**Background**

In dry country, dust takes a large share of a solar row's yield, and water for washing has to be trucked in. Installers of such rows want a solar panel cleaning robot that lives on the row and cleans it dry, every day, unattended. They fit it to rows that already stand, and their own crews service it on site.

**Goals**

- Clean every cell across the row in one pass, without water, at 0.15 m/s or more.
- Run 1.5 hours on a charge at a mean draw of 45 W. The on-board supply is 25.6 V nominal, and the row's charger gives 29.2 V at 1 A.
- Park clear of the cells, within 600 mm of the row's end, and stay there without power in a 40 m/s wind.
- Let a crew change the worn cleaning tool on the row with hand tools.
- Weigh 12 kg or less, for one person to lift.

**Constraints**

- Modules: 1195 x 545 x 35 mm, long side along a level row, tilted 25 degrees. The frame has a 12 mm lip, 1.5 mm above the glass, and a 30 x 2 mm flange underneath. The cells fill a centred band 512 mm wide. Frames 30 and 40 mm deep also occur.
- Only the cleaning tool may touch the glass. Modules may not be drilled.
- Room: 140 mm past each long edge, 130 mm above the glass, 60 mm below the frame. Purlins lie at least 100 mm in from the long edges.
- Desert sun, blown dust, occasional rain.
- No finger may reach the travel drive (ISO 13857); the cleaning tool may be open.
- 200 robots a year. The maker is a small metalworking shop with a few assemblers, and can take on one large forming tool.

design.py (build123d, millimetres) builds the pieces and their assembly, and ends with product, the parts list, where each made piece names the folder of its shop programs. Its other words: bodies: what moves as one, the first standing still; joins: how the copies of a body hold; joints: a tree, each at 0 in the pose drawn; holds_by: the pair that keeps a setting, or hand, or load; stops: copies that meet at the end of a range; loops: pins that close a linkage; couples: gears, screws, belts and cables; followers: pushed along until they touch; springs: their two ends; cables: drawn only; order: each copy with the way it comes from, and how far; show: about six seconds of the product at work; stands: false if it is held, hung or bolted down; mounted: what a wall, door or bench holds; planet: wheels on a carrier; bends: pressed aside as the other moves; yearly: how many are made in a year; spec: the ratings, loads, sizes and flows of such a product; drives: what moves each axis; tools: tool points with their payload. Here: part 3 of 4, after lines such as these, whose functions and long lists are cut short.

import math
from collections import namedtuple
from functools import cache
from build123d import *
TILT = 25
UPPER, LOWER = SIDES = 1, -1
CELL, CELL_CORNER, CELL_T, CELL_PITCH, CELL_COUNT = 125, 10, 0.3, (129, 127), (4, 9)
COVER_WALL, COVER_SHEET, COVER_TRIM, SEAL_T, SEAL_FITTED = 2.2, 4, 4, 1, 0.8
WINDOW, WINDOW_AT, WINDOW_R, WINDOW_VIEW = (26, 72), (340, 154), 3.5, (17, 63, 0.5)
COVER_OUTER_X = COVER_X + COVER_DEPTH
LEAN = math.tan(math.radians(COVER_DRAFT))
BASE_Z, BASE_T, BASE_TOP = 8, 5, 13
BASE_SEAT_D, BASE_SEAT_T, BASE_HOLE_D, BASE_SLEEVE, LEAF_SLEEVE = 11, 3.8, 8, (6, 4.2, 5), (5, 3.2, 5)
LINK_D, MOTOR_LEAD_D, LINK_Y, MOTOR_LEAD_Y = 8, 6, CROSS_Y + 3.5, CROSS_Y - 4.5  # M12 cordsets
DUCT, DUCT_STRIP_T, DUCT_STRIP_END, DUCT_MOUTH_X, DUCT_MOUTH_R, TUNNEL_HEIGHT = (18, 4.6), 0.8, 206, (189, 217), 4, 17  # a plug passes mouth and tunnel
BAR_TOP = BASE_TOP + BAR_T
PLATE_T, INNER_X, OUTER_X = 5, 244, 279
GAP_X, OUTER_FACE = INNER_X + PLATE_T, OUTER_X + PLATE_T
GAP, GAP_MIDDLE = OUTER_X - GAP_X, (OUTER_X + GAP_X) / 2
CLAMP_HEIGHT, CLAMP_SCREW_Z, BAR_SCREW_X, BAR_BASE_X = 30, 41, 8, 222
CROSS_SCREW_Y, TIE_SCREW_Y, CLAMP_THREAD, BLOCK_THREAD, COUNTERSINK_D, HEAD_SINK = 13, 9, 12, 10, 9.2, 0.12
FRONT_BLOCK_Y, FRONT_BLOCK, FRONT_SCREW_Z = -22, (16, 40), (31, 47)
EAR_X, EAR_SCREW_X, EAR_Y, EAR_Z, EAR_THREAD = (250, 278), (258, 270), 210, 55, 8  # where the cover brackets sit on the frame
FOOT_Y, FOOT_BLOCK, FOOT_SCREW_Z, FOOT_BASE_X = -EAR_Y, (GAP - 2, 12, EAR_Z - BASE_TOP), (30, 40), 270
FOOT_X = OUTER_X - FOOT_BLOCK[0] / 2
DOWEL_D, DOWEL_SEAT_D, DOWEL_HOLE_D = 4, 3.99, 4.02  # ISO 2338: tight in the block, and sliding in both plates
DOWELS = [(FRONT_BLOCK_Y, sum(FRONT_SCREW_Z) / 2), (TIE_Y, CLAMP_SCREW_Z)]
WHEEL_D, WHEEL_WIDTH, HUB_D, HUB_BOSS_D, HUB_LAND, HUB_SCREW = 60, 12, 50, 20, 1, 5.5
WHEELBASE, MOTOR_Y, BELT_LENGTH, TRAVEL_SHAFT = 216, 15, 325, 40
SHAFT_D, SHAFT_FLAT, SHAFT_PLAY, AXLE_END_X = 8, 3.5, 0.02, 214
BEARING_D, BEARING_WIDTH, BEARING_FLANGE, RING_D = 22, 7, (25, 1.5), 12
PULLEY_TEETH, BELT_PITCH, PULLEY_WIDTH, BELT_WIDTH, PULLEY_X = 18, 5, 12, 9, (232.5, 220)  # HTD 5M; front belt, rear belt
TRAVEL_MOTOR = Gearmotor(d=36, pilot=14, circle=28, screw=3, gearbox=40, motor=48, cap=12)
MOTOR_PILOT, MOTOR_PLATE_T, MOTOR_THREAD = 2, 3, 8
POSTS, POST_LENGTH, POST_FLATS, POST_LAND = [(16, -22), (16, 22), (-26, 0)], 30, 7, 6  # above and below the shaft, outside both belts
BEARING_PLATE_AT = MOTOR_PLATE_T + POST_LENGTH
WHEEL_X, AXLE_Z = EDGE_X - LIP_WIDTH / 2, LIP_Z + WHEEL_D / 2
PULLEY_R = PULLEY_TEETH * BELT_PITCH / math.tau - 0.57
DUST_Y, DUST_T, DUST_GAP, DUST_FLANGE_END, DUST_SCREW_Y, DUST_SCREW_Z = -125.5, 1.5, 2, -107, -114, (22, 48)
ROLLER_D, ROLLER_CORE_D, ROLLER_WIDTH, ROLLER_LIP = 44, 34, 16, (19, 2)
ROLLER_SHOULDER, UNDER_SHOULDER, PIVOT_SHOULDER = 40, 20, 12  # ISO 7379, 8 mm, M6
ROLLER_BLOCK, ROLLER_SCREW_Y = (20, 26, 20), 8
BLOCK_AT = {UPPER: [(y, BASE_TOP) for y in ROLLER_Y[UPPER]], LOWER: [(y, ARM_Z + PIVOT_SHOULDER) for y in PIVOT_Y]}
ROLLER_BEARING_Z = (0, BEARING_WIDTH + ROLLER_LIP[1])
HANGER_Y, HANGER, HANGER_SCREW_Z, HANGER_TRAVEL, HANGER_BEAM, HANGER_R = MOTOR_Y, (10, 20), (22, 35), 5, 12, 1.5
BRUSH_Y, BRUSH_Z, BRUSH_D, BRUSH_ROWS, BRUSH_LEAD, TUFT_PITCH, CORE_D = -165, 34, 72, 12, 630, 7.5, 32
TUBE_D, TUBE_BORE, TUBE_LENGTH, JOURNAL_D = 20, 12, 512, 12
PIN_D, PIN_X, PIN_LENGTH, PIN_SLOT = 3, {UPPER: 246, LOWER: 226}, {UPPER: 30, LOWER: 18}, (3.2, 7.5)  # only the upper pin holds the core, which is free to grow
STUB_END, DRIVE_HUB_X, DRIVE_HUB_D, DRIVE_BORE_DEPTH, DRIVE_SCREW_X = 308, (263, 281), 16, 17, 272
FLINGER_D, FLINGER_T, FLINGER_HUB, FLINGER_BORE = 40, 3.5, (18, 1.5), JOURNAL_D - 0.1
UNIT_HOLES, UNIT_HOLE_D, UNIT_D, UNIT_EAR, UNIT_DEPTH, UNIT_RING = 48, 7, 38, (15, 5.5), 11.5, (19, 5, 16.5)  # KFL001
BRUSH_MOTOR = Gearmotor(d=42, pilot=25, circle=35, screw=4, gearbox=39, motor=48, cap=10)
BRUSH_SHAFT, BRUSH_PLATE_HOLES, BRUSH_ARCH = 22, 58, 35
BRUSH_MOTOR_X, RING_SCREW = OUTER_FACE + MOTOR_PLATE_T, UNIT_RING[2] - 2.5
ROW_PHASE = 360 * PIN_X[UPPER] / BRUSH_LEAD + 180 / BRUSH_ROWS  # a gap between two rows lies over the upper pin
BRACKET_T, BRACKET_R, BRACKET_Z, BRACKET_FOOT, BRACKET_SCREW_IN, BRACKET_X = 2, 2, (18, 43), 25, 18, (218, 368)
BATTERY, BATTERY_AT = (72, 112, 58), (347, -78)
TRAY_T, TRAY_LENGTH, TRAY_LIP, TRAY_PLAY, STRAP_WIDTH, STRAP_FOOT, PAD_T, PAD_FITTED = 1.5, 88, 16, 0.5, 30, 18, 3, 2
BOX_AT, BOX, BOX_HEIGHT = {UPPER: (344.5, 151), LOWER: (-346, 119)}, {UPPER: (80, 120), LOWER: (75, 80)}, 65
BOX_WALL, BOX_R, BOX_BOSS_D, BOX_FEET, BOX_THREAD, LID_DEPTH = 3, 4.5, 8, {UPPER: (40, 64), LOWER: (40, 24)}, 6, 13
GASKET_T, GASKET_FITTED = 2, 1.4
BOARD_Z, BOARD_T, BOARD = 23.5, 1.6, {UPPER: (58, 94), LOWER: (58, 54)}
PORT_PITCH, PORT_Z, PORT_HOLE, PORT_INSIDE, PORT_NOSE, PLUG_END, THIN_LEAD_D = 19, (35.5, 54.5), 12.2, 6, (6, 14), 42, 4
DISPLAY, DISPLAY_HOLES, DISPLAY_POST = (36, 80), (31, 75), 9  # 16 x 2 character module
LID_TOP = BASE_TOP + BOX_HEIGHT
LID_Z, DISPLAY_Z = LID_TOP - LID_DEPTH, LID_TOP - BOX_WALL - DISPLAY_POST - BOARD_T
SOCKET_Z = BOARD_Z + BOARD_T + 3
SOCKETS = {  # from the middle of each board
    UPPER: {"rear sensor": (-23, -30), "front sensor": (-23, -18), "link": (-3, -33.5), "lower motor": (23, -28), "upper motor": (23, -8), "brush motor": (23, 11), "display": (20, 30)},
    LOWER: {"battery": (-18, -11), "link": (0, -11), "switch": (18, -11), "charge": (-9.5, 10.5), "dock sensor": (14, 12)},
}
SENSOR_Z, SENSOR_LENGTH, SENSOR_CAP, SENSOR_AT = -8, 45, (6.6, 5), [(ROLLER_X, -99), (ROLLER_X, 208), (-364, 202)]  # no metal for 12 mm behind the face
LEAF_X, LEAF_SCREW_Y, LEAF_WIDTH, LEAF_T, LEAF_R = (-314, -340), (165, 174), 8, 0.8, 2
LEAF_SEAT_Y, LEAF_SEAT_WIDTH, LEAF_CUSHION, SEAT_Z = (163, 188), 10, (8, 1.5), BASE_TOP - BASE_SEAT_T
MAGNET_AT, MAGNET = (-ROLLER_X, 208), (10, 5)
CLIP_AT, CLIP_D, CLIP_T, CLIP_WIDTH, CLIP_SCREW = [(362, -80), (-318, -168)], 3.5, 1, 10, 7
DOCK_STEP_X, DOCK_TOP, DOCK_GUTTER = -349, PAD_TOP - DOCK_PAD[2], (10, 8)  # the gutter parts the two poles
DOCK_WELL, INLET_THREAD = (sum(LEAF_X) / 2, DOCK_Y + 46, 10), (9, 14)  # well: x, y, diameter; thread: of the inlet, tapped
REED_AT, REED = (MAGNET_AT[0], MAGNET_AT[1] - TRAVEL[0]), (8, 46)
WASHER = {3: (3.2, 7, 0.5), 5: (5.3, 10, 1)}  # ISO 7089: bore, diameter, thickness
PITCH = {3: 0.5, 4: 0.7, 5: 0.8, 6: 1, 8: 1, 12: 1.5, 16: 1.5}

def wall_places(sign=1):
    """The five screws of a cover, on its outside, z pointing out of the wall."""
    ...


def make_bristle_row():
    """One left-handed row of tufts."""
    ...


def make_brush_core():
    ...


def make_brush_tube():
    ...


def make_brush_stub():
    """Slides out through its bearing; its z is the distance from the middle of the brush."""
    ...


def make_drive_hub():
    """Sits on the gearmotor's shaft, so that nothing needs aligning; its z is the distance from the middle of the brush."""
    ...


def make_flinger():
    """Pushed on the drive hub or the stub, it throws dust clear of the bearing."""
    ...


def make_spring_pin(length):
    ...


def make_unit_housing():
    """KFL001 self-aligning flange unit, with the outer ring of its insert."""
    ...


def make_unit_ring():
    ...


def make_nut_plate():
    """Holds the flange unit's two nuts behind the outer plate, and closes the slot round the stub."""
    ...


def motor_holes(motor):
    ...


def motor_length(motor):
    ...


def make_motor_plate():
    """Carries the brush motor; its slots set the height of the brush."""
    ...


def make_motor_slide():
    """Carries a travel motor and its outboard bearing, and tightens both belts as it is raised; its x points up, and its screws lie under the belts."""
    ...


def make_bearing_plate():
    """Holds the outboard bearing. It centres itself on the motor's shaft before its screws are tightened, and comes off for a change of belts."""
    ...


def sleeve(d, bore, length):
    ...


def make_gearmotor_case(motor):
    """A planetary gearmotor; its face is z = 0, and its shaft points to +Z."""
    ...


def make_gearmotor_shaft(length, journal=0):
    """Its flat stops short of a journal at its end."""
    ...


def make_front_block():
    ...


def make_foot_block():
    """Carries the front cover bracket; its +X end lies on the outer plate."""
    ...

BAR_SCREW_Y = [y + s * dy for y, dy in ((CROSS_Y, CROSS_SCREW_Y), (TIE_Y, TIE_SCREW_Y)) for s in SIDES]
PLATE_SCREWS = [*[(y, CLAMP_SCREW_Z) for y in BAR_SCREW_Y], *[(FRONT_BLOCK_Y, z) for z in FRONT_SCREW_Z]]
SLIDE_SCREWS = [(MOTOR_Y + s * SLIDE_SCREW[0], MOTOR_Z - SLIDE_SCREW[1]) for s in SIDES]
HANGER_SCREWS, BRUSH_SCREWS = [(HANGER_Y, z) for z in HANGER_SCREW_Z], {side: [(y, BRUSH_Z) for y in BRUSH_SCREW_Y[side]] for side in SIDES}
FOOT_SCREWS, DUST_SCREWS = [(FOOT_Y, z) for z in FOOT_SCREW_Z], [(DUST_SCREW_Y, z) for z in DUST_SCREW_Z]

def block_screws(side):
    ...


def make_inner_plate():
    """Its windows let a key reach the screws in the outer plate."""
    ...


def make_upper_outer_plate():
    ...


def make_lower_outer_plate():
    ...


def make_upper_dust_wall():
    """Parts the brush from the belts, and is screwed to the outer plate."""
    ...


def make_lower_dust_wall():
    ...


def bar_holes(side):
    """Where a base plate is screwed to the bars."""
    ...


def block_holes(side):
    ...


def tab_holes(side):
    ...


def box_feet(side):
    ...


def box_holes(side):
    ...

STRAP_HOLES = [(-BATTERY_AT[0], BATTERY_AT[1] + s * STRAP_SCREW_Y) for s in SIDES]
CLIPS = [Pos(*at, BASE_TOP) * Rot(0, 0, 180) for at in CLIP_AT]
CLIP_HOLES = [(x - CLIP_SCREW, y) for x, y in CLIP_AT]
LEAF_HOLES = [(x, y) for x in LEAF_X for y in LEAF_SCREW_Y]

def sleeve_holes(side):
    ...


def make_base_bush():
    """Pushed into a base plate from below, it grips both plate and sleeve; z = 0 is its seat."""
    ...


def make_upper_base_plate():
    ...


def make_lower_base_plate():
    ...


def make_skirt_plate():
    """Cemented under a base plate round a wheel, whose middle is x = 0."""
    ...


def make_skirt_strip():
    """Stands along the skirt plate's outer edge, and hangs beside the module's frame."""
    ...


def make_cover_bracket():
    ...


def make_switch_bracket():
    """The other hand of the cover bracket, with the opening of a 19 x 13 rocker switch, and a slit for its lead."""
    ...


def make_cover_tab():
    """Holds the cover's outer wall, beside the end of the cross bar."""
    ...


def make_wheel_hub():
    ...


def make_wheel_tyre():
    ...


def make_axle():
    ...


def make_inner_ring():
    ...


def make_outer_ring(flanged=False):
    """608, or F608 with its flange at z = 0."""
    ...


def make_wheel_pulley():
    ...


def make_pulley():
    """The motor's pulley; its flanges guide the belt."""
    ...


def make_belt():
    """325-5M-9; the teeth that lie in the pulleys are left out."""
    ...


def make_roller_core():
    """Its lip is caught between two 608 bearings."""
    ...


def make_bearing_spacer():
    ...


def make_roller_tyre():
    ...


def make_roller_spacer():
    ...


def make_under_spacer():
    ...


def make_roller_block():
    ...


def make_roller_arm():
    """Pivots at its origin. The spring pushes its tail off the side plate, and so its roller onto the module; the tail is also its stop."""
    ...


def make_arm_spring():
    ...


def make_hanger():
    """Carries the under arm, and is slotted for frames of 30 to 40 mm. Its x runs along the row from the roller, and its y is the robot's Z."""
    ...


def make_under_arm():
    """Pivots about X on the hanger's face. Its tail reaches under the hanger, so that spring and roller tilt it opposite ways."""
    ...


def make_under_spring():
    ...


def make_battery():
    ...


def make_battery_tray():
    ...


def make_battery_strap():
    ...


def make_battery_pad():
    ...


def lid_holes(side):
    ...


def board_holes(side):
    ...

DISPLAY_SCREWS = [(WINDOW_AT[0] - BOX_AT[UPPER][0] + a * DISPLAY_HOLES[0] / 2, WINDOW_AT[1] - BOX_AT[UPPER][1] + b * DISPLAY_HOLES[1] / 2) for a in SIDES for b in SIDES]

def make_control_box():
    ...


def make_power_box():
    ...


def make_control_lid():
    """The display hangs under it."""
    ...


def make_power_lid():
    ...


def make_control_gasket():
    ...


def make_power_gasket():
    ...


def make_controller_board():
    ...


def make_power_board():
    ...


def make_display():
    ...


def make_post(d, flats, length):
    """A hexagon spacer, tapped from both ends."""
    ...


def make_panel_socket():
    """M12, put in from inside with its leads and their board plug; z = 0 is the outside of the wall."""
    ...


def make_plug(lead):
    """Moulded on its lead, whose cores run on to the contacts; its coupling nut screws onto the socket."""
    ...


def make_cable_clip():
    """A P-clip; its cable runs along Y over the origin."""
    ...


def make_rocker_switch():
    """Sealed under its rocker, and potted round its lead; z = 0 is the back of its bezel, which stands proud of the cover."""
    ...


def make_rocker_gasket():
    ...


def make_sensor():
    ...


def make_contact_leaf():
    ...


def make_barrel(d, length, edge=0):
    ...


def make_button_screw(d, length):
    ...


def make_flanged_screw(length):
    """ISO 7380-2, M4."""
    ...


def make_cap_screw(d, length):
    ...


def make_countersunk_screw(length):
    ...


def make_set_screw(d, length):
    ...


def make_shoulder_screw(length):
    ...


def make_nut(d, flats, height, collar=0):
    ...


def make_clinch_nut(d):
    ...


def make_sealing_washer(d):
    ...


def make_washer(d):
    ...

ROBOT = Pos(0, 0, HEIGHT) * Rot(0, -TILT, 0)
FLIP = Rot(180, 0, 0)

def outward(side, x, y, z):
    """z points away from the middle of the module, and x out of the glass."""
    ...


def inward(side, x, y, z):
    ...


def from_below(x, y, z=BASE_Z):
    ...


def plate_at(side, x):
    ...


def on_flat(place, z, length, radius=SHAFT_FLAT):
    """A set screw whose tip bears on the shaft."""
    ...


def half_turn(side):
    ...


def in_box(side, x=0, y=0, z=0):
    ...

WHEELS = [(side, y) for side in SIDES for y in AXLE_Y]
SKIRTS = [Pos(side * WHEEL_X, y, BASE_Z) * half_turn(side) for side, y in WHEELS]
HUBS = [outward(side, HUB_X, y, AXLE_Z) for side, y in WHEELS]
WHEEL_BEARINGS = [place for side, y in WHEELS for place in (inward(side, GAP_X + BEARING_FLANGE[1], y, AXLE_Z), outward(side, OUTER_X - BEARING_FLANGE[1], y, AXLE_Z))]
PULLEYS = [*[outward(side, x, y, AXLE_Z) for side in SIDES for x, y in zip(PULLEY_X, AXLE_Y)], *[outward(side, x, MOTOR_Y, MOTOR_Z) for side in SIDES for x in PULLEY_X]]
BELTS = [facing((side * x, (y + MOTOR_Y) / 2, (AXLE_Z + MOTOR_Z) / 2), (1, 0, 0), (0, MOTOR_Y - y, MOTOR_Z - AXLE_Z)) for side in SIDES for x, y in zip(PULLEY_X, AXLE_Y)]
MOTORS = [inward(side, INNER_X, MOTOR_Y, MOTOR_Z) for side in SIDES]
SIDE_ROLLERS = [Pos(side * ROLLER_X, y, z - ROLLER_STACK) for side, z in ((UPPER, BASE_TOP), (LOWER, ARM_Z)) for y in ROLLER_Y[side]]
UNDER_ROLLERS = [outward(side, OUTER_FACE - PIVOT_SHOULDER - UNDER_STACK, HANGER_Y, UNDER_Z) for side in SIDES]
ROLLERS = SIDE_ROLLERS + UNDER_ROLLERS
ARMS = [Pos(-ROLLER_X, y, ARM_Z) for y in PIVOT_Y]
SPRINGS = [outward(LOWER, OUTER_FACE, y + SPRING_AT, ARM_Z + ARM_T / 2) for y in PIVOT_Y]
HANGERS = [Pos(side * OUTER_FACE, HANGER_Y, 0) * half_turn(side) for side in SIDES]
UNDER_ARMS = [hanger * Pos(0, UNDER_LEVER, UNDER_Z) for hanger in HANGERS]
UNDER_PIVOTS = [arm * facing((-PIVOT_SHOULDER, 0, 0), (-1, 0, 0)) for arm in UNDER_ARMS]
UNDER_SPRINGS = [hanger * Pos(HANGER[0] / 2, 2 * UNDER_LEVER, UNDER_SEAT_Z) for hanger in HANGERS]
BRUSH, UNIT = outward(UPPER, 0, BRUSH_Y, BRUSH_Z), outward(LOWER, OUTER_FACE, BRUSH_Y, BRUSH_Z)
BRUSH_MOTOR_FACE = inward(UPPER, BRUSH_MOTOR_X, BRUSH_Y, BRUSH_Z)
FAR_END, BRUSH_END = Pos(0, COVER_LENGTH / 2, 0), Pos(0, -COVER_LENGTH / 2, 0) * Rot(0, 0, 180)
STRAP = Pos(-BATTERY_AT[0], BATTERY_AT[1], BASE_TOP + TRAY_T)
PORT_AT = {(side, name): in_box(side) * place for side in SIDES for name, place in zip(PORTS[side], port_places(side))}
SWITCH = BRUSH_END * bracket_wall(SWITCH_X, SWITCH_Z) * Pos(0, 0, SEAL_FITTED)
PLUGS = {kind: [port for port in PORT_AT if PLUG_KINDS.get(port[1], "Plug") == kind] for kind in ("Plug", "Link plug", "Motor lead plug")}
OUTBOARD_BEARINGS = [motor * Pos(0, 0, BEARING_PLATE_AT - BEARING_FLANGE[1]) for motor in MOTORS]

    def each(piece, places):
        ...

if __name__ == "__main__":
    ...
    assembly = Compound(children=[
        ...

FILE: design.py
        *each(make_countersunk_screw(16), [from_below(side * GAP_MIDDLE + s * BAR_SCREW_X, y, BASE_TOP + HEAD_SINK) for side in SIDES for s in SIDES for y in BAR_SCREW_Y]),  # Bar screw
        *each(make_front_block(), [Pos(side * GAP_MIDDLE, FRONT_BLOCK_Y, BASE_TOP) for side in SIDES]),  # Front block
        *each(make_barrel(DOWEL_D, OUTER_FACE - INNER_X, 0.4), [outward(side, INNER_X, *at) for side in SIDES for at in DOWELS]),  # Dowel
        *each(make_foot_block(), [Pos(side * FOOT_X, FOOT_Y, BASE_TOP) * half_turn(side) for side in SIDES]),  # Foot block
        *each(make_countersunk_screw(16), [outward(side, OUTER_FACE - HEAD_SINK, *at) for side in SIDES for at in FOOT_SCREWS]),  # Foot screw
        *each(make_inner_plate(), [plate_at(side, INNER_X) for side in SIDES]),  # Inner plate
        ROBOT * plate_at(UPPER, OUTER_X) * make_upper_outer_plate(),  # Upper outer plate-1
        ROBOT * plate_at(LOWER, OUTER_X) * make_lower_outer_plate(),  # Lower outer plate-1
        *each(make_button_screw(5, 14), [place(side, x, *at) for side in SIDES for place, x in ((outward, OUTER_FACE), (inward, INNER_X)) for at in PLATE_SCREWS]),  # Plate screw
        ROBOT * make_upper_dust_wall(),  # Upper dust wall-1
        ROBOT * make_lower_dust_wall(),  # Lower dust wall-1
        *each(make_clinch_nut(4), [inward(side, OUTER_X - DUST_T, *at) for side in SIDES for at in DUST_SCREWS]),  # Dust wall nut
        *each(make_button_screw(4, 10), [outward(side, OUTER_FACE, *at) for side in SIDES for at in DUST_SCREWS]),  # Dust wall screw
        ROBOT * Pos(0, 0, BASE_Z) * make_upper_base_plate(),  # Upper base plate-1
        ROBOT * Pos(0, 0, BASE_Z) * make_lower_base_plate(),  # Lower base plate-1
        *each(make_skirt_plate(), SKIRTS),  # Skirt plate
        *each(make_skirt_strip(), SKIRTS),  # Skirt strip
        *each(make_base_bush(), [Pos(*at, SEAT_Z) for side in SIDES for at in sleeve_holes(side)]),  # Base bush
        *each(sleeve(*BASE_SLEEVE), [Pos(*at, BASE_Z) for side in SIDES for at in sleeve_holes(side)]),  # Base sleeve
        *each(make_flanged_screw(10), [from_below(*at) for side in SIDES for at in bar_holes(side)]),  # Short base screw
        *each(make_flanged_screw(12), [from_below(*at) for side in SIDES for at in block_holes(side)]),  # Front base screw
        *each(make_cable_clip(), CLIPS),  # Cable clip
        *each(make_flanged_screw(14), [from_below(*at) for at in CLIP_HOLES]),  # Clip screw
        *each(make_nut(4, 7, 3.2, 1.8), [Pos(*at, BASE_TOP + 2 * CLIP_T) for at in CLIP_HOLES]),  # Clip nut
        *each(make_cover_bracket(), [BRUSH_END, FAR_END]),  # Cover bracket
        *each(make_switch_bracket(), [FAR_END, BRUSH_END]),  # Switch bracket
        *each(make_button_screw(4, 8), [Pos(side * x, end * EAR_Y, EAR_Z + BRACKET_T) for side in SIDES for end in SIDES for x in EAR_SCREW_X]),  # Ear screw
        *each(make_cover_tab(), [Pos(side * COVER_OUTER_X, 0, 0) * Rot(0, 0, -90 * side) for side in SIDES]),  # Cover tab
        *each(make_clinch_nut(4), [at * Pos(0, 0, -COVER_WALL - BRACKET_T) * FLIP for side in SIDES for at in wall_places(side)]),  # Wall nut
        *each(make_clinch_nut(4), [Pos(*at, BASE_TOP + BRACKET_T) for side in SIDES for at in tab_holes(side)]),  # Foot nut
        *each(make_flanged_screw(10), [from_below(*at) for side in SIDES for at in tab_holes(side)]),  # Bracket screw

        *each(make_wheel_hub(), HUBS),  # Wheel hub
        *each(make_wheel_tyre(), HUBS),  # Wheel tyre

        *each(make_set_screw(4, 6), [on_flat(hub, HUB_SCREW, 6) for hub in HUBS]),  # Hub screw
        *each(make_axle(), [outward(side, AXLE_END_X, y, AXLE_Z) for side, y in WHEELS]),  # Axle
        *each(make_inner_ring(), WHEEL_BEARINGS),  # Wheel bearing inner
        *each(make_outer_ring(flanged=True), WHEEL_BEARINGS),  # Wheel bearing outer
        *each(make_wheel_pulley(), PULLEYS[:4]),  # Wheel pulley
        *each(make_pulley(), PULLEYS[4:]),  # Pulley
        *each(make_set_screw(4, 8), [on_flat(pulley, 0, 8) for pulley in PULLEYS]),  # Pulley screw
        *each(make_belt(), BELTS),  # Belt
        *each(make_gearmotor_case(TRAVEL_MOTOR), MOTORS),  # Travel motor
        *each(make_gearmotor_shaft(TRAVEL_SHAFT, TRAVEL_SHAFT - INNER_X + AXLE_END_X), MOTORS),  # Travel motor shaft
        *each(make_motor_slide(), MOTORS),  # Motor slide
        *each(make_flanged_screw(8), [inward(side, INNER_X - MOTOR_PLATE_T, *at) for side in SIDES for at in SLIDE_SCREWS]),  # Slide screw
        *each(make_button_screw(3, 8), [motor * Pos(*at, MOTOR_PLATE_T) for motor in MOTORS for at in motor_holes(TRAVEL_MOTOR)]),  # Motor screw
        *each(make_post(4, POST_FLATS, POST_LENGTH), [motor * Pos(*at, MOTOR_PLATE_T) for motor in MOTORS for at in POSTS]),  # Bearing post
        *each(make_bearing_plate(), [motor * Pos(0, 0, BEARING_PLATE_AT) for motor in MOTORS]),  # Bearing plate
        *each(make_button_screw(4, 14), [motor * Pos(*at) * end for motor in MOTORS for end in (FLIP, Pos(0, 0, BEARING_PLATE_AT + PLATE_T)) for at in POSTS]),  # Bearing post screw
        *each(make_inner_ring(), OUTBOARD_BEARINGS),  # Outboard bearing inner
        *each(make_outer_ring(flanged=True), OUTBOARD_BEARINGS),  # Outboard bearing outer

        *each(make_roller_core(), ROLLERS),  # Roller core
        *each(make_roller_tyre(), ROLLERS),  # Roller tyre
        *each(make_inner_ring(), [roller * Pos(0, 0, z) for roller in ROLLERS for z in ROLLER_BEARING_Z]),  # Roller bearing inner
        *each(make_outer_ring(), [roller * Pos(0, 0, z) for roller in ROLLERS for z in ROLLER_BEARING_Z]),  # Roller bearing outer
        *each(make_bearing_spacer(), [roller * Pos(0, 0, BEARING_WIDTH) for roller in ROLLERS]),  # Bearing spacer
        *each(make_roller_spacer(), [roller * Pos(0, 0, ROLLER_WIDTH) for roller in SIDE_ROLLERS]),  # Roller spacer
        *each(make_shoulder_screw(ROLLER_SHOULDER), [roller * FLIP for roller in SIDE_ROLLERS]),  # Roller screw
        *each(make_roller_block(), [Pos(side * (OUTER_FACE + ROLLER_BLOCK[0] / 2), *at) * half_turn(side) for side in SIDES for at in BLOCK_AT[side]]),  # Roller block
        *each(make_button_screw(4, 14), [inward(side, OUTER_X, *at) for side in SIDES for at in block_screws(side)]),  # Block screw
        *each(make_roller_arm(), ARMS),  # Roller arm
        *each(make_shoulder_screw(PIVOT_SHOULDER), [*[arm * FLIP for arm in ARMS], *UNDER_PIVOTS]),  # Pivot screw
        *each(make_arm_spring(), SPRINGS),  # Arm spring
        *each(make_hanger(), [hanger * Plane.YZ.location for hanger in HANGERS]),  # Hanger
        *each(make_clinch_nut(5), [inward(side, OUTER_X, *at) for side in SIDES for at in HANGER_SCREWS]),  # Hanger nut
        *each(make_washer(5), [outward(side, OUTER_FACE + HANGER[0], *at) for side in SIDES for at in HANGER_SCREWS]),  # Hanger washer
        *each(make_cap_screw(5, 20), [outward(side, OUTER_FACE + HANGER[0] + WASHER[5][2], *at) for side in SIDES for at in HANGER_SCREWS]),  # Hanger screw
        *each(make_under_arm(), UNDER_ARMS),  # Under arm
        *each(make_under_spring(), UNDER_SPRINGS),  # Under spring
        *each(make_under_spacer(), [roller * Pos(0, 0, ROLLER_WIDTH) for roller in UNDER_ROLLERS]),  # Under spacer
        *each(make_shoulder_screw(UNDER_SHOULDER), [roller * FLIP for roller in UNDER_ROLLERS]),  # Under screw

        ROBOT * BRUSH * make_brush_core(),  # Brush core-1
        *each(make_bristle_row(), [BRUSH * Rot(0, 0, ROW_PHASE + 360 * k / BRUSH_ROWS) for k in range(BRUSH_ROWS)]),  # Bristle row
        ROBOT * BRUSH * make_brush_tube(),  # Brush tube-1
        ROBOT * Pos(PIN_X[UPPER], BRUSH_Y, BRUSH_Z) * make_spring_pin(PIN_LENGTH[UPPER]),  # Spring pin-1
        ROBOT * Pos(-PIN_X[LOWER], BRUSH_Y, BRUSH_Z) * make_spring_pin(PIN_LENGTH[LOWER]),  # Stub pin-1
        ROBOT * outward(LOWER, 0, BRUSH_Y, BRUSH_Z) * make_brush_stub(),  # Brush stub-1
        ROBOT * BRUSH * make_drive_hub(),  # Drive hub-1
        ROBOT * on_flat(BRUSH, DRIVE_SCREW_X, 4) * make_set_screw(4, 4),  # Drive screw-1
        *each(make_flinger(), [outward(side, DRIVE_HUB_X[0] - FLINGER_T, BRUSH_Y, BRUSH_Z) for side in SIDES]),  # Flinger
        ROBOT * UNIT * Rot(0, 0, 90) * make_unit_housing(),  # Flange unit-1
        ROBOT * UNIT * make_unit_ring(),  # Flange unit ring-1
        ROBOT * on_flat(UNIT, RING_SCREW, 3, (JOURNAL_D - SHAFT_PLAY) / 2) * make_set_screw(3, 3),  # Ring screw-1
        ROBOT * inward(LOWER, OUTER_X, BRUSH_Y, BRUSH_Z) * Rot(0, 0, 90) * make_nut_plate(),  # Nut plate-1
        ROBOT * BRUSH_MOTOR_FACE * make_gearmotor_case(BRUSH_MOTOR),  # Brush motor-1
        ROBOT * BRUSH_MOTOR_FACE * make_gearmotor_shaft(BRUSH_SHAFT),  # Brush motor shaft-1
        ROBOT * BRUSH_MOTOR_FACE * Rot(0, 0, 90) * make_motor_plate(),  # Motor plate-1
        *each(make_button_screw(4, 8), [BRUSH_MOTOR_FACE * Pos(*at, MOTOR_PLATE_T) for at in motor_holes(BRUSH_MOTOR)]),  # Brush motor screw
        *each(make_clinch_nut(5), [inward(side, x, *at) for side, x in ((UPPER, OUTER_X), (LOWER, OUTER_X - MOTOR_PLATE_T)) for at in BRUSH_SCREWS[side]]),  # Unit nut
        *each(make_washer(5), [outward(side, x, *at) for side, x in ((UPPER, BRUSH_MOTOR_X), (LOWER, OUTER_FACE + UNIT_EAR[1])) for at in BRUSH_SCREWS[side]]),  # Unit washer
        *each(make_cap_screw(5, 12), [outward(UPPER, BRUSH_MOTOR_X + WASHER[5][2], *at) for at in BRUSH_SCREWS[UPPER]]),  # Upper unit screw
        *each(make_cap_screw(5, 20), [outward(LOWER, OUTER_FACE + UNIT_EAR[1] + WASHER[5][2], *at) for at in BRUSH_SCREWS[LOWER]]),  # Lower unit screw

        ROBOT * STRAP * Pos(0, 0, -TRAY_T) * make_battery_tray(),  # Battery tray-1
        ROBOT * STRAP * make_battery(),  # Battery-1
        ROBOT * STRAP * Pos(0, 0, BATTERY[2] + PAD_FITTED - PAD_T) * make_battery_pad(),  # Battery pad-1
        ROBOT * STRAP * make_battery_strap(),  # Battery strap-1
        *each(make_flanged_screw(14), [from_below(*at) for at in STRAP_HOLES]),  # Strap screw
        *each(make_nut(4, 7, 3.2, 1.8), [Pos(*at, BASE_TOP + 2 * TRAY_T) for at in STRAP_HOLES]),  # Strap nut
        ROBOT * SWITCH * make_rocker_switch(),  # Rocker switch-1
        ROBOT * SWITCH * make_rocker_gasket(),  # Rocker gasket-1
        ROBOT * in_box(UPPER) * make_control_box(),  # Control box-1
        ROBOT * in_box(LOWER) * make_power_box(),  # Power box-1
        ROBOT * in_box(UPPER, z=LID_Z + GASKET_FITTED - GASKET_T) * make_control_gasket(),  # Control gasket-1
        ROBOT * in_box(LOWER, z=LID_Z + GASKET_FITTED - GASKET_T) * make_power_gasket(),  # Power gasket-1
        ROBOT * in_box(UPPER) * make_control_lid(),  # Control lid-1
        ROBOT * in_box(LOWER) * make_power_lid(),  # Power lid-1
        ROBOT * in_box(UPPER, z=BOARD_Z) * make_controller_board(),  # Controller board-1
        ROBOT * in_box(LOWER, z=BOARD_Z) * make_power_board(),  # Power board-1
        *each(make_flanged_screw(10), [from_below(*at) for side in SIDES for at in box_holes(side)]),  # Box screw
        *each(make_button_screw(3, 6), [in_box(side, *at, BOARD_Z + BOARD_T) for side in SIDES for at in board_holes(side)]),  # Board screw
        *each(make_button_screw(3, 20), [in_box(side, *at, LID_TOP) for side in SIDES for at in lid_holes(side)]),  # Lid screw
        *each(make_panel_socket(), PORT_AT.values()),  # Panel socket
        *each(make_nut(12, 15, 3), PORT_AT.values()),  # Socket nut
        *each(make_plug(THIN_LEAD_D), [PORT_AT[port] for port in PLUGS["Plug"]]),  # Plug
        *each(make_plug(LINK_D), [PORT_AT[port] for port in PLUGS["Link plug"]]),  # Link plug
        *each(make_plug(MOTOR_LEAD_D), [PORT_AT[port] for port in PLUGS["Motor lead plug"]]),  # Motor lead plug
        ROBOT * Pos(*WINDOW_AT, DISPLAY_Z) * make_display(),  # Display-1
        *each(make_post(3, 5, DISPLAY_POST), [in_box(UPPER, *at, DISPLAY_Z + BOARD_T) for at in DISPLAY_SCREWS]),  # Display post
        *each(make_sealing_washer(3), [in_box(UPPER, *at, LID_TOP) for at in DISPLAY_SCREWS]),  # Post washer
        *each(make_button_screw(3, 8), [in_box(UPPER, *at, LID_TOP + SEAL_FITTED) for at in DISPLAY_SCREWS]),  # Post screw
        *each(make_button_screw(3, 5), [in_box(UPPER, *at, DISPLAY_Z) * FLIP for at in DISPLAY_SCREWS]),  # Display screw
        *each(make_sensor(), [Pos(*at, SENSOR_Z) for at in SENSOR_AT]),  # Sensor
        *each(make_nut(8, 13, 4), [Pos(*at, z) for at in SENSOR_AT for z in (BASE_TOP, BASE_Z - 4)]),  # Sensor nut
        ROBOT * Pos(*MAGNET_AT, BASE_Z) * make_barrel(*MAGNET, 0.2),  # Magnet-1
        *each(make_contact_leaf(), [Pos(x, 0, 0) for x in LEAF_X]),  # Contact leaf
        *each(make_button_screw(3, 12), [from_below(*at, SEAT_Z - LEAF_T) for at in LEAF_HOLES]),  # Leaf screw
        *each(sleeve(*LEAF_SLEEVE), [Pos(*at, SEAT_Z) for at in LEAF_HOLES]),  # Leaf sleeve
        *each(sleeve(LEAF_CUSHION[0], LEAF_SLEEVE[0], LEAF_CUSHION[1]), [Pos(*at, BASE_TOP) for at in LEAF_HOLES]),  # Leaf cushion
        *each(make_washer(3), [Pos(*at, SEAT_Z + LEAF_SLEEVE[2]) for at in LEAF_HOLES]),  # Leaf washer
        *each(make_nut(3, 5.5, 2.4, 1.6), [Pos(*at, SEAT_Z + LEAF_SLEEVE[2] + WASHER[3][2]) for at in LEAF_HOLES]),  # Leaf nut
    ])


# ---------------------------------------------------------------- the product


def spot(*at):
    """A point of the robot's frame, in the room."""
    return list((ROBOT * Pos(*at)).position)


def way(*direction):
    return list((Rot(0, -TILT, 0) * Pos(*direction)).position.normalized())


def path(*moves):
    """Straight moves in the robot's frame."""
    return [list((Rot(0, -TILT, 0) * Pos(*move)).position) for move in moves]


def some(name, count=1, batch=0):
    """The copies of a piece, count at a time."""
    return [f"{name}-{batch * count + k + 1}" for k in range(count)]


def one(name, k=0):
    return f"{name}-{k + 1}"


def share(name, holes, side):
    """One carriage's copies of a piece that stands in each of holes(side)."""
    return [one(name, k + len(holes(UPPER)) * (side == LOWER)) for k in range(len(holes(side)))]


def made(material, finish, *names, **more):
    return {name: {"folder": name.lower().replace(" ", "_"), "material": material, "finish": finish, **more} for name in names}


def bought(what, *names, **more):
    return {name: {"bought": what, **more} for name in names}


def thread(d, start, end, male=False, pitch=None):
    return {"male": male, "d": d, "pitch": pitch or PITCH[d], "from": list(start), "to": list(end)}


def put(names, direction=None, travel=30, **more):
    names = [names] if isinstance(names, str) else names
    return {"put": names, **({"from": way(*direction), "travel": travel} if direction else {}), **more}


def group(name, *steps):
    return {"group": name, "steps": list(steps)}


def hinge(name, on, place, **more):
    axis = Plane(place).z_dir
    return {"name": name, "type": "hinge", "on": on, "moves": name, "at": spot(*place.position), "axis": way(*axis), **more}


UP, DOWN, ALONG, AHEAD, UPHILL, DOWNHILL = (0, 0, 1), (0, 0, -1), (0, 1, 0), (0, -1, 0), (1, 0, 0), (-1, 0, 0)
NAMES = {UPPER: "upper", LOWER: "lower"}
WHEEL_NAMES = [f"{NAMES[side]} {end} wheel" for side in SIDES for end in ("front", "rear")]
ROLLER_NAMES = [*[f"{NAMES[side]} {end} roller" for side in SIDES for end in ("front", "rear")], *[f"{NAMES[side]} under roller" for side in SIDES]]
ARM_NAMES = ["front arm", "rear arm"]
HANGER_NAMES, UNDER_NAMES = ([f"{NAMES[side]} {part}" for side in SIDES] for part in ("hanger", "under arm"))
ROLLER_HOLDERS = ["chassis", "chassis", *ARM_NAMES, *UNDER_NAMES]
OUTER_PLATES, BASE_PLATES, DUST_WALLS = ([f"Upper {part}-1", f"Lower {part}-1"] for part in ("outer plate", "base plate", "dust wall"))
BUSH_PLATES = [plate for plate, side in zip(BASE_PLATES, SIDES) for _ in sleeve_holes(side)]
BOXES, LIDS, GASKETS = ([f"Control {part}-1", f"Power {part}-1"] for part in ("box", "lid", "gasket"))
BRACKETS = [["Cover bracket-1", "Switch bracket-1", "Cover tab-1"], ["Switch bracket-2", "Cover bracket-2", "Cover tab-2"]]  # brush end, far end, outer wall
DOWEL_BLOCKS = [one(block, s) for s in range(2) for block in ("Front block", "Tie clamp")]
CELLS, ROWS = some("Module cell", math.prod(CELL_COUNT)), some("Bristle row", BRUSH_ROWS)
TRAVEL_GEARMOTOR = "planetary gear motor 36 mm, 24 V 17 W, 51:1, 60 rpm, IP65, 8 x 40 shaft, radial load 100 N at 10 mm, with Hall encoder"
BRUSH_GEARMOTOR = "brushless planetary gear motor 42 mm, 24 V 30 W, 14:1, 300 rpm, IP65, 8 x 22 shaft, with built-in driver"
ROLLER_BRUSH = "helical roller brush 72 x 510, microfibre on a 20 x 32 core, end tufts splayed to sweep 518"
FLANGE_UNIT = "self-aligning flange bearing KFL001, 12 mm bore, sealed"
ROCKER = "sealed rocker switch 19 x 13, IP67, 10 A 30 V DC, with panel gasket and potted lead"
PV_MODULE = "solar module 1195 x 545 x 35"
ENCLOSURE = {side: f"polycarbonate enclosure {BOX[side][1]} x {BOX[side][0]} x {BOX_HEIGHT}, IP66, with clear lid, seal and brass inserts" for side in SIDES}


def motor_threads(motor):
    return [thread(motor.screw, (*at, 0), (*at, -MOTOR_THREAD)) for at in motor_holes(motor)]


def box_threads(side):
    return [*[thread(4, (*at, BASE_TOP), (*at, BASE_TOP + BOX_THREAD)) for at in box_feet(side)], *[thread(3, (*at, BOARD_Z), (*at, BOARD_Z - BOX_THREAD)) for at in board_holes(side)],
            *[thread(3, (*at, LID_Z), (*at, LID_Z - BOX_THREAD - 2)) for at in lid_holes(side)]]


def roller_axle(k):
    """A roller's screw and spacer."""
    return [one("Roller screw", k), one("Roller spacer", k)] if k < 4 else [one("Under screw", k - 4), one("Under spacer", k - 4)]


def roller_fixed(k):
    return [*roller_axle(k), one("Bearing spacer", k), *some("Roller bearing inner", 2, k)]


def wall_nuts(s, k):
    return some("Wall nut", 5, s)[2 * k:2 * k + 2]


def bearing(kind, k):
    return [one(f"{kind} bearing outer", k), one(f"{kind} bearing inner", k)]


def ports(side):
    return [(k, place) for k, ((at, _), place) in enumerate(PORT_AT.items()) if at == side]


CHASSIS = {
    "Upper cover": 1, "Lower cover": 1, "Window": 1, "Cover washer": 10, "Cover screw": 10, "Cross bar": 1, "Duct strip": 1, "Tie bar": 1, "Cross clamp": 2, "Tie clamp": 2, "Bar screw": 16,
    "Front block": 2, "Dowel": 4, "Foot block": 2, "Foot screw": 4, "Inner plate": 2, "Upper outer plate": 1, "Lower outer plate": 1, "Plate screw": 24,
    "Upper dust wall": 1, "Lower dust wall": 1, "Dust wall nut": 4, "Dust wall screw": 4, "Upper base plate": 1, "Lower base plate": 1, "Skirt plate": 4, "Skirt strip": 4,
    "Base bush": len(BUSH_PLATES), "Base sleeve": len(BUSH_PLATES), "Short base screw": 12, "Front base screw": 5, "Cover bracket": 2, "Switch bracket": 2, "Ear screw": 8, "Cover tab": 2,
    "Wall nut": 10, "Foot nut": 4, "Bracket screw": 4, "Wheel bearing outer": 8, "Belt": 4, "Travel motor": 2, "Motor slide": 2, "Slide screw": 4, "Motor screw": 8,
    "Bearing post": 6, "Bearing plate": 2, "Bearing post screw": 12, "Outboard bearing outer": 2,
    "Roller block": 4, "Block screw": 8, "Pivot screw": 2, "Arm spring": 2, "Hanger nut": 4, "Hanger washer": 4, "Hanger screw": 4, "Unit nut": 2, "Unit washer": 2, "Upper unit screw": 2,
    "Cable clip": 2, "Clip screw": 2, "Clip nut": 2, "Battery tray": 1, "Battery": 1, "Battery pad": 1, "Battery strap": 1, "Strap screw": 2, "Strap nut": 2,
    "Rocker switch": 1, "Rocker gasket": 1, "Control box": 1, "Power box": 1, "Control gasket": 1, "Power gasket": 1, "Control lid": 1, "Power lid": 1, "Controller board": 1, "Power board": 1,
    "Box screw": 8, "Board screw": 8, "Lid screw": 8, "Panel socket": len(PORT_AT), "Socket nut": len(PORT_AT), **{kind: len(at) for kind, at in PLUGS.items()}, "Display": 1, "Display post": 4, "Display screw": 4,
    "Post washer": 4, "Post screw": 4, "Sensor": 3, "Sensor nut": 6, "Magnet": 1, "Contact leaf": 2, "Leaf screw": 4, "Leaf sleeve": 4, "Leaf cushion": 4, "Leaf washer": 4, "Leaf nut": 4,
}


def carriage_steps(s):
    """The frame of one carriage with its wheels, motor, belts and brackets; s is 0 for the upper one."""
    out, into, name = (SIDES[s], 0, 0), (-SIDES[s], 0, 0), NAMES[SIDES[s]]
    wheels = (2 * s, 2 * s + 1)
    arms = [step for k in range(2) for step in (put(one("Arm spring", k), out, 20), put(one("Roller arm", k), out, 30), put(one("Pivot screw", k), DOWN))] if s else []
    switch = [put(["Rocker switch-1", "Rocker gasket-1"], (0, -1, LEAN))]
    return [
        *[group(WHEEL_NAMES[w], put(one("Wheel hub", w)), put(one("Wheel tyre", w), in_place="poured")) for w in wheels],  # injected round the hub
        *[group(f"dowelled block {k + 1}", put(DOWEL_BLOCKS[k]), put(one("Dowel", k), into, 50)) for k in (2 * s, 2 * s + 1)],
        *[group(f"{name} bracket {k + 1}", put(BRACKETS[s][k]), put(wall_nuts(s, k), (0, end, -LEAN)), *(switch if (s, k) == (1, 0) else [])) for k, end in enumerate(SIDES)],
        group(f"{name} dust wall", put(DUST_WALLS[s]), put(some("Dust wall nut", 2, s), into, 110)),
        group(f"{name} motor", put(one("Motor slide", s)), put(some("Bearing post", 3, s), into), put(some("Bearing post screw", 3, 2 * s), out),
              put([one("Travel motor", s), one("Travel motor shaft", s)], out, 50), put(some("Motor screw", 4, s), into, 50)),
        group(f"{name} outboard bearing", put(one("Bearing plate", s)), put(bearing("Outboard", s), out)),
        group(f"{name} inner plate", put(one("Inner plate", s)), *[put(bearing("Wheel", 2 * w), out) for w in wheels]),
        group(f"{name} carriage",
              put(OUTER_PLATES[s]), put(some("Hanger nut", 2, s) + some("Unit nut", 2) * (s == 0), into), *[put(bearing("Wheel", 2 * w + 1), into) for w in wheels],
              put(some("Roller block", 2, s), out), put(some("Block screw", 4, s), into), *arms,
              *[put(f"@dowelled block {k + 1}", into) for k in (2 * s, 2 * s + 1)], put([one("Cross clamp", s), one("Foot block", s)], into),
              put([*some("Plate screw", 6, 2 * s), *some("Foot screw", 2, s)], out),
              put(f"@{name} dust wall", into, 40), put(some("Dust wall screw", 2, s), out),
              put(some("Axle", 2, s), into), *[put("@" + WHEEL_NAMES[w], into, 80) for w in wheels], put(some("Hub screw", 2, s), UP, 40),
              put(f"@{name} inner plate", into, 50), put(some("Plate screw", 6, 2 * s + 1), into),
              put(f"@{name} motor", into, 120), put(some("Slide screw", 2, s), into, 50),
              put(some("Wheel pulley", 2, s), into, 40), *[put(pulley, into, 50) for pulley in some("Pulley", 2, s)], put([one("Pulley screw", k) for k in (*wheels, 4 + 2 * s, 5 + 2 * s)], UP),
              put(some("Belt", 2, s), in_place="wound"),  # with the motor lowered, each is hung over its flanged pulley and slid onto its wheel's plain one
              put(f"@{name} outboard bearing", into), put(some("Bearing post screw", 3, 2 * s + 1), into)),
    ]


def box_steps(s):
    side = SIDES[s]
    display = [put(some("Display post", 4), DOWN), put(some("Post washer", 4), UP), put(some("Post screw", 4), UP), put("Display-1", DOWN), put(some("Display screw", 4), DOWN)]
    sockets = [step for k, at in ports(side) for step in (put(one("Panel socket", k), path=path(Plane(at).z_dir * -(BOX_WALL + PORT_NOSE[1] + 1), (0, 0, 60))), put(one("Socket nut", k), Plane(at).z_dir))]
    return [
        group(f"{NAMES[side]} lid", put([LIDS[s], GASKETS[s]]), *([] if s else display)),
        group(f"{NAMES[side]} box", put(BOXES[s]), *sockets, put(("Controller board-1", "Power board-1")[s], UP, 70), put(some("Board screw", 4, s), UP, 70),
              put(f"@{NAMES[side]} lid", UP), put(some("Lid screw", 4, s), UP)),
    ]


def base_steps(s):
    """A base plate with all that stands on it."""
    side, name = SIDES[s], NAMES[SIDES[s]]
    sensors = [k for k, at in enumerate(SENSOR_AT) if at[0] * side > 0]
    lower = [
        put("Magnet-1", UP), put(some("Contact leaf", 2), DOWN), put(some("Leaf screw", 4), DOWN), *[put(some(f"Leaf {part}", 4), UP) for part in ("sleeve", "cushion", "washer", "nut")],
        put("Battery tray-1", UP), put("Battery-1", UP), put("Battery pad-1", UP), put("Battery strap-1", UP, 70), put(some("Strap screw", 2), DOWN), put(some("Strap nut", 2), UP, 70),
    ]
    return [
        group(f"{name} tab", put(BRACKETS[s][2]), put(wall_nuts(s, 2), (-side, 0, -LEAN)), put(some("Foot nut", 2, s), UP, 40)),
        *box_steps(s),
        *[group(f"sensor {k + 1}", put(one("Sensor", k)), put(one("Sensor nut", 2 * k), DOWN, 50)) for k in sensors],  # both nuts go on over the face: they don't pass the plug
        group(f"{name} base", put(BASE_PLATES[s]), put(some("Skirt plate", 2, s), DOWN), put(some("Skirt strip", 2, s), DOWN), put(share("Base bush", sleeve_holes, side), DOWN), put(share("Base sleeve", sleeve_holes, side), DOWN),
              *[step for k in sensors for step in (put(f"@sensor {k + 1}", UP), put(one("Sensor nut", 2 * k + 1), DOWN))],
              put(one("Cable clip", s), UP), put(one("Clip screw", s), DOWN), put(one("Clip nut", s), UP), *(lower if s else [])),
    ]


def roller_steps(k):
    out = (-SIDES[k % 2], 0, 0) if k > 3 else DOWN
    back, (axle, spacer) = tuple(-v for v in out), roller_axle(k)
    return group(ROLLER_NAMES[k], put(one("Roller core", k)), put(one("Roller tyre", k), out),  # pressed and cured on the core
                 put(bearing("Roller", 2 * k), out), put(one("Bearing spacer", k), back), put(bearing("Roller", 2 * k + 1), back), put(axle, out, 60), put(spacer, back, 45))


def hanger_steps(s):
    """The arm is offered up with its spring, which it squeezes."""
    into = (-SIDES[s], 0, 0)
    return group(HANGER_NAMES[s], put(one("Hanger", s)), put(one("Under spring", s), DOWN, 40), put(one("Under arm", s), path=path((0, 0, -0.5), (0, 0, -40))),
                 put(one("Pivot screw", 2 + s), into), put("@" + ROLLER_NAMES[4 + s], into, 40))


def fitting_steps(s):
    """What goes onto a carriage once the bars join the two."""
    side, name = SIDES[s], NAMES[SIDES[s]]
    return [
        put(f"@{name} base", DOWN, 160), put([*some("Short base screw", 6, s), *share("Front base screw", block_holes, side)], DOWN),
        put("@" + HANGER_NAMES[s], DOWN, 70), put(some("Hanger washer", 2, s), (side, 0, 0), 120), put(some("Hanger screw", 2, s), (side, 0, 0), 120),
        put(f"@{name} tab", (side, 0, 0)), put(some("Bracket screw", 2, s), DOWN), put(f"@{name} box", UP, 90), put(some("Box screw", 4, s), DOWN),
        *[put(one(kind, k), Plane(PORT_AT[port]).z_dir, 10) for kind, at in PLUGS.items() for k, port in enumerate(at) if port[0] == side],
        *[put(f"@{name} bracket {k + 1}", UP, 50) for k in range(2)], put(some("Ear screw", 4, s), UP),
    ]


def cable(d, finish, *points):
    """Each point: place and direction in the robot's frame, and its body if that isn't the chassis."""
    return {"d": d, "finish": finish, "through": [[body[0] if body else "chassis", spot(*at), way(*direction)] for at, direction, *body in points]}


def port_point(side, port, z, out=False):
    place = PORT_AT[side, port]
    return (place * Pos(0, 0, z)).position, Plane(place).z_dir * (1 if out else -1)


def plug(side, port, out=False):
    """The way of a cable through its plug, to the socket's contacts or from them."""
    return [port_point(side, port, z, out) for z in (PLUG_END, PORT_NOSE[1])[::-1 if out else 1]]


def pigtail(side, port):
    """The leads of a panel socket, down into their socket on the board; one that crosses another arches over it."""
    over = [(in_box(side, *at).position, direction) for at, direction in PIGTAIL_ARCHES.get(port, [])]
    return cable(2, "grey rubber", port_point(side, port, -BOX_WALL - PORT_INSIDE), *over, (in_box(side, *SOCKETS[side][port], SOCKET_Z).position, DOWN))


def clipped(k):
    x, y = CLIP_AT[k]
    return [((x, y + s * CLIP_WIDTH / 2, BASE_TOP + CLIP_D / 2 + CLIP_T), ALONG) for s in (-1, 1)]


def duct(port, side, d, lane, turn_x, turn_r, rise):
    """One half of a lead, from the duct: up through the mouth, along the bar through the tunnel, and round two bends of three diameters' radius or more into its plug."""
    (x, _, z), floor, top = PORT_AT[side, port].position, BASE_Z + DUCT_STRIP_T + d / 2, BAR_TOP + d / 2 + 0.2
    start, y, way_out = turn_x + turn_r, lane - turn_r, (side, 0, 0)
    radius = (abs(x) - start) / 2
    return [((side * (DUCT_MOUTH_X[0] - 3), lane, floor), way_out), ((side * DUCT_MOUTH_X[1], lane, top), way_out), ((side * turn_x, lane, top), way_out),
            ((side * start, y, top + rise / 3), (0, -1, rise / 50)), ((side * (start + radius), y - radius, top + rise), (side, 0, 0.1)), ((x, y, z), ALONG), *plug(side, port)]


def duct_lead(d, finish, lower_port, upper_port, *bends):
    lower = [(at, tuple(-v for v in direction)) for at, direction in duct(lower_port, LOWER, d, *bends)[::-1]]
    return cable(d, finish, *lower, *duct(upper_port, UPPER, d, *bends))


PIGTAIL_ARCHES = {"lower motor": [((10, -39, 43), (1, 1, 0))], "charge": [((5, 20, 55), (-1, -0.5, -0.2))]}
DISPLAY_LOOP = [((-18, 27, 50), DOWNHILL), ((-30, 39, 49), ALONG), ((-18, 51, 48), UPHILL), ((9, 51, 46), UPHILL), ((20, 40, 45), AHEAD)]  # slack to lay the lid beside its box
MOTOR_BACK, SENSOR_TOP, REED_FOOT = INNER_X + motor_length(TRAVEL_MOTOR), SENSOR_Z + SENSOR_LENGTH, DOCK_TOP - REED[1]

product = {
    "name": "Waterless solar panel cleaning robot",
    "yearly": 200,
    "pieces": {
        **made("ASA", "#f2efe6 plastic", "Upper cover", "Lower cover"),
        **made("acrylic", "#17171a plastic", "Window"),
        **made("acrylic", "clear", "Upper base plate", "Lower base plate", "Skirt plate", "Skirt strip"),

        **made("aluminium 6061-T6", "aluminium", "Cross bar", "Tie bar", "Cross clamp", "Tie clamp", "Front block", "Foot block", "Inner plate", "Upper outer plate", "Lower outer plate",
               "Wheel hub", "Roller core", "Roller spacer", "Under spacer", "Bearing spacer", "Roller block", "Roller arm", "Hanger", "Under arm", "Brush tube", "Motor plate", "Nut plate", "Motor slide",
               "Bearing plate", "End stop", "Far stop", "Stop foot", "Clamp jaw", "Bay lug"),
        **made("aluminium 6063-T6", "aluminium", "Upper rail", "Lower rail", "Bay tie", "Parking ramp"),
        **made("aluminium 5052-H32", "aluminium", "Duct strip", "Cover bracket", "Switch bracket", "Cover tab", "Battery tray", "Battery strap"),
        **made("aluminium 5052-H32", "#1c1c1e paint", "Upper dust wall", "Lower dust wall"),
        **made("stainless steel 303", "stainless steel", "Axle", "Brush stub", "Drive hub"),
        **made("stainless steel 304", "stainless steel", "Arm spring", "Under spring"),
        **made("TPU", "#2a2a2a rubber", "Wheel tyre"),
        **made("rubber EPDM", "black rubber", "Roller tyre"),
        **made("acetal (POM)", "black plastic", "Flinger", "Dock"),
        **made("foam", "black rubber", "Battery pad"),
        **made("FR4", "green", "Controller board", "Power board"),
        **made("phosphor bronze", "nickel", "Contact leaf", flexible=True),
        **made("brass C260", "nickel", "Dock pad"),
        **bought(PV_MODULE, "Module frame", material="aluminium 6063-T6", finish="aluminium"),
        **bought(PV_MODULE, "Module laminate", material="glass", finish="white plastic", grams=5700, prop=True),
        **bought(PV_MODULE, "Module cell", finish="#16161d plastic", grams=11, prop=True),
        **bought(PV_MODULE, "Module ribbon", material="copper", finish="#d8d8d8 plastic", prop=True),
        **bought(ROLLER_BRUSH, "Brush core", material="PP", finish="#d9b9a5 plastic", grams=150),  # ordered with its pin hole
        **bought(ROLLER_BRUSH, "Bristle row", material="felt", finish="#c9161c plastic", grams=9),
        **bought(TRAVEL_GEARMOTOR, "Travel motor", material="steel C45", finish="blackened steel", grams=400, threads=motor_threads(TRAVEL_MOTOR)),
        **bought(TRAVEL_GEARMOTOR, "Travel motor shaft", material="stainless steel 420", finish="steel", grams=22),
        **bought(BRUSH_GEARMOTOR, "Brush motor", material="steel C45", finish="blackened steel", grams=580, threads=motor_threads(BRUSH_MOTOR)),
        **bought(BRUSH_GEARMOTOR, "Brush motor shaft", material="stainless steel 420", finish="steel", grams=14),
        **{name: {"bought": f"toothed pulley HTD 5M, 18 teeth, 8 mm bore, {kind}", "material": "aluminium 6061-T6", "finish": "aluminium", "grams": grams,
                  "threads": [thread(4, (SHAFT_D / 2, 0, 0), (PULLEY_R - 2, 0, 0))]} for name, kind, grams in (("Pulley", "with two flanges", 16), ("Wheel pulley", "without flanges", 15))},
        **bought(f"hexagon spacer M4 x {POST_LENGTH}, female, aluminium", "Bearing post", material="aluminium 6061-T6", finish="aluminium", threads=[thread(4, (0, 0, 0), (0, 0, POST_LENGTH))]),
        **bought(f"toothed belt HTD {BELT_LENGTH}-5M-{BELT_WIDTH}", "Belt", material="rubber CR", finish="black rubber", grams=11),
        **bought("ball bearing F608-2RS, flanged, 8 x 22 x 7", "Wheel bearing inner", "Wheel bearing outer", "Outboard bearing inner", "Outboard bearing outer", material="bearing steel 100Cr6", finish="steel"),
        **bought("ball bearing S608-2RS, stainless, sealed, 8 x 22 x 7", "Roller bearing inner", "Roller bearing outer", material="stainless steel 420", finish="stainless steel"),
        **bought(FLANGE_UNIT, "Flange unit", material="zinc", finish="zinc", grams=55),
        **bought(FLANGE_UNIT, "Flange unit ring", material="bearing steel 100Cr6", finish="steel", grams=15, threads=[thread(3, (JOURNAL_D / 2, 0, RING_SCREW), (UNIT_RING[0] / 2, 0, RING_SCREW))]),
        **{name: {"bought": f"spring pin ISO 8752 {PIN_D} x {PIN_LENGTH[side]}, stainless", "material": "stainless spring steel 301", "finish": "stainless steel"}
           for name, side in (("Spring pin", UPPER), ("Stub pin", LOWER))},
        **{name: {"bought": f"shoulder screw ISO 7379 8 x {length}, M6, stainless", "material": "stainless steel 304", "finish": "stainless steel", "grams": grams,
                  "threads": [thread(6, (0, 0, -length), (0, 0, -length - 11), male=True)]}
           for name, length, grams in (("Roller screw", ROLLER_SHOULDER, 23), ("Under screw", UNDER_SHOULDER, 15), ("Pivot screw", PIVOT_SHOULDER, 12))},
        **bought("compression sleeve 6 x 4.2 x 5, stainless", "Base sleeve", material="stainless steel 304", finish="stainless steel"),
        **bought("flanged rubber bush 6 x 8 x 3.5, flange 10 x 1.5, EPDM", "Base bush", material="rubber EPDM", finish="black rubber"),
        **bought("rubber washer 5 x 8 x 1.5, EPDM", "Leaf cushion", material="rubber EPDM", finish="black rubber"),
        **bought("spacer sleeve 5 x 3.2 x 5, nickel-plated brass", "Leaf sleeve", material="brass C360", finish="nickel"),
        **bought("LiFePO4 battery pack 25.6 V 3.2 Ah, 8 x 26650, potted in a sealed IP65 case, with protection board and thermistor", "Battery", material="ABS", finish="black plastic", grams=880),
        **bought(ROCKER, "Rocker switch", material="PA6", finish="black plastic", grams=8),
        **bought(ROCKER, "Rocker gasket", material="silicone", finish="black rubber"),
        **{f"{kind} {part}": {"bought": ENCLOSURE[side], **words} for kind, side in (("Control", UPPER), ("Power", LOWER)) for part, words in (
            ("box", {"material": "PC", "finish": "#8a8d90 plastic", "threads": box_threads(side)}), ("lid", {"material": "PC", "finish": "clear"}), ("gasket", {"material": "foam", "finish": "black rubber"}))},
        **bought("M12 panel socket, rear mounting, IP67, with O-ring, leads and board plug", "Panel socket", material="brass C360", finish="nickel", grams=12,
                 threads=[thread(12, (0, 0, -BOX_WALL), (0, 0, PORT_NOSE[1]), male=True, pitch=1)]),  # T-coded, 12 A, for the battery (male) and the link (female on the power box); L-coded, 12 A, for the switch; A-coded for the others
        **bought("lock nut M12 x 1 for panel sockets, 15 across flats", "Socket nut", material="brass C360", finish="nickel", grams=2, threads=[thread(12, (0, 0, 0), (0, 0, 3), pitch=1)]),
        **{name: {"bought": f"M12 plug, IP67, moulded on its lead{lead}", "material": "TPU", "finish": "black plastic", "grams": 11, "threads": [thread(12, (0, 0, PORT_NOSE[0]), (0, 0, PORT_NOSE[1]), pitch=1)]}
           for name, lead in (("Plug", ""), ("Link plug", f": T-coded, 12 A, 4 x 1.5 mm2, PUR, {LINK_D} mm"), ("Motor lead plug", f": A-coded, 2 A, 8 x 0.25 mm2, PUR, {MOTOR_LEAD_D} mm"))},
        **bought("LCD display module 16 x 2, I2C, 3.3 V 0.1 W", "Display", material="FR4", finish="#1d3a2a plastic", grams=35),
        **bought("hexagon spacer M3 x 9, female", "Display post", material="brass C360", finish="brass", grams=1, threads=[thread(3, (0, 0, 0), (0, 0, DISPLAY_POST))]),
        **bought("inductive proximity sensor M8 x 1, non-flush, factor 1, 6 mm, PNP normally closed, 10-30 V 0.3 W, IP67", "Sensor", material="stainless steel 304", finish="stainless steel", grams=16,
                 threads=[thread(8, (0, 0, SENSOR_CAP[1]), (0, 0, SENSOR_LENGTH), male=True)]),
        **bought("reed switch M8 x 1, 46 long, normally open, 100 V 1.5 A 50 W, IP67", "Reed switch", material="PA6-GF30", finish="black plastic", grams=5, threads=[thread(8, (0, 0, 0), (0, 0, REED[1]), male=True)]),
        **bought("MAGNET 10x5", "Magnet"),
        **bought("sealing washer 4 x 8 x 1, EPDM", "Cover washer", material="rubber EPDM", finish="black rubber"),
        **bought("sealing washer 3 x 6 x 1, EPDM", "Post washer", material="rubber EPDM", finish="black rubber"),
        **bought("P-clip for 3.5 mm cable, M4", "Cable clip", material="PA6", finish="black plastic"),
        **bought("M12 panel connector, 4 A, IP67, M16 x 1.5 thread, with potted leads", "Charger inlet", material="brass C360", finish="nickel", grams=18,
                 threads=[thread(16, (0, 0, 0), (0, 0, -INLET_THREAD[0]), male=True)]),
        **{name: {"bought": f"flanged button screw ISO 7380-2 M4 x {length}, with locking patch", "material": "stainless steel 304", "finish": "stainless steel", "threads": [thread(4, (0, 0, 0), (0, 0, -length), male=True)]}
           for length, names in {8: ("Slide screw",), 10: ("Short base screw", "Bracket screw", "Box screw"), 12: ("Front base screw",), 14: ("Strap screw", "Clip screw")}.items() for name in names},
        **{name: {"bought": what, "finish": "stainless steel"} for what, names in {
            "ISO7380 M3x5": ("Display screw",), "ISO7380 M3x6": ("Board screw",), "ISO7380 M3x8": ("Pad screw", "Motor screw", "Post screw"), "ISO7380 M3x12": ("Leaf screw",), "ISO7380 M3x20": ("Lid screw",),
            "ISO7380 M4x8": ("Cover screw", "Ear screw", "Brush motor screw"), "ISO7380 M4x10": ("Dust wall screw",), "ISO7380 M4x14": ("Block screw", "Bearing post screw"), "ISO7380 M5x14": ("Plate screw",),
            "ISO10642 M4x16": ("Bar screw", "Foot screw"), "ISO4762 M5x12": ("Upper unit screw",), "ISO4762 M5x14": ("Rail screw",), "ISO4762 M5x20": ("Hanger screw", "Lower unit screw", "Stop screw", "Jaw screw"),
            "ISO4026 M3x3": ("Ring screw",), "ISO4026 M4x4": ("Drive screw",), "ISO4026 M4x6": ("Hub screw",), "ISO4026 M4x8": ("Pulley screw",),
            "ISO10511 M3": ("Leaf nut",), "ISO10511 M4": ("Strap nut", "Clip nut"), "ISO4035 M8x1": ("Sensor nut", "Reed nut"), "ISO2338 4x40": ("Dowel",),
            "ISO7089 M3": ("Leaf washer",), "ISO7089 M5": ("Hanger washer", "Unit washer"), "CLINCH M4": ("Wall nut", "Foot nut", "Dust wall nut"), "CLINCH M5": ("Hanger nut", "Unit nut"),
        }.items() for name in names},
    },
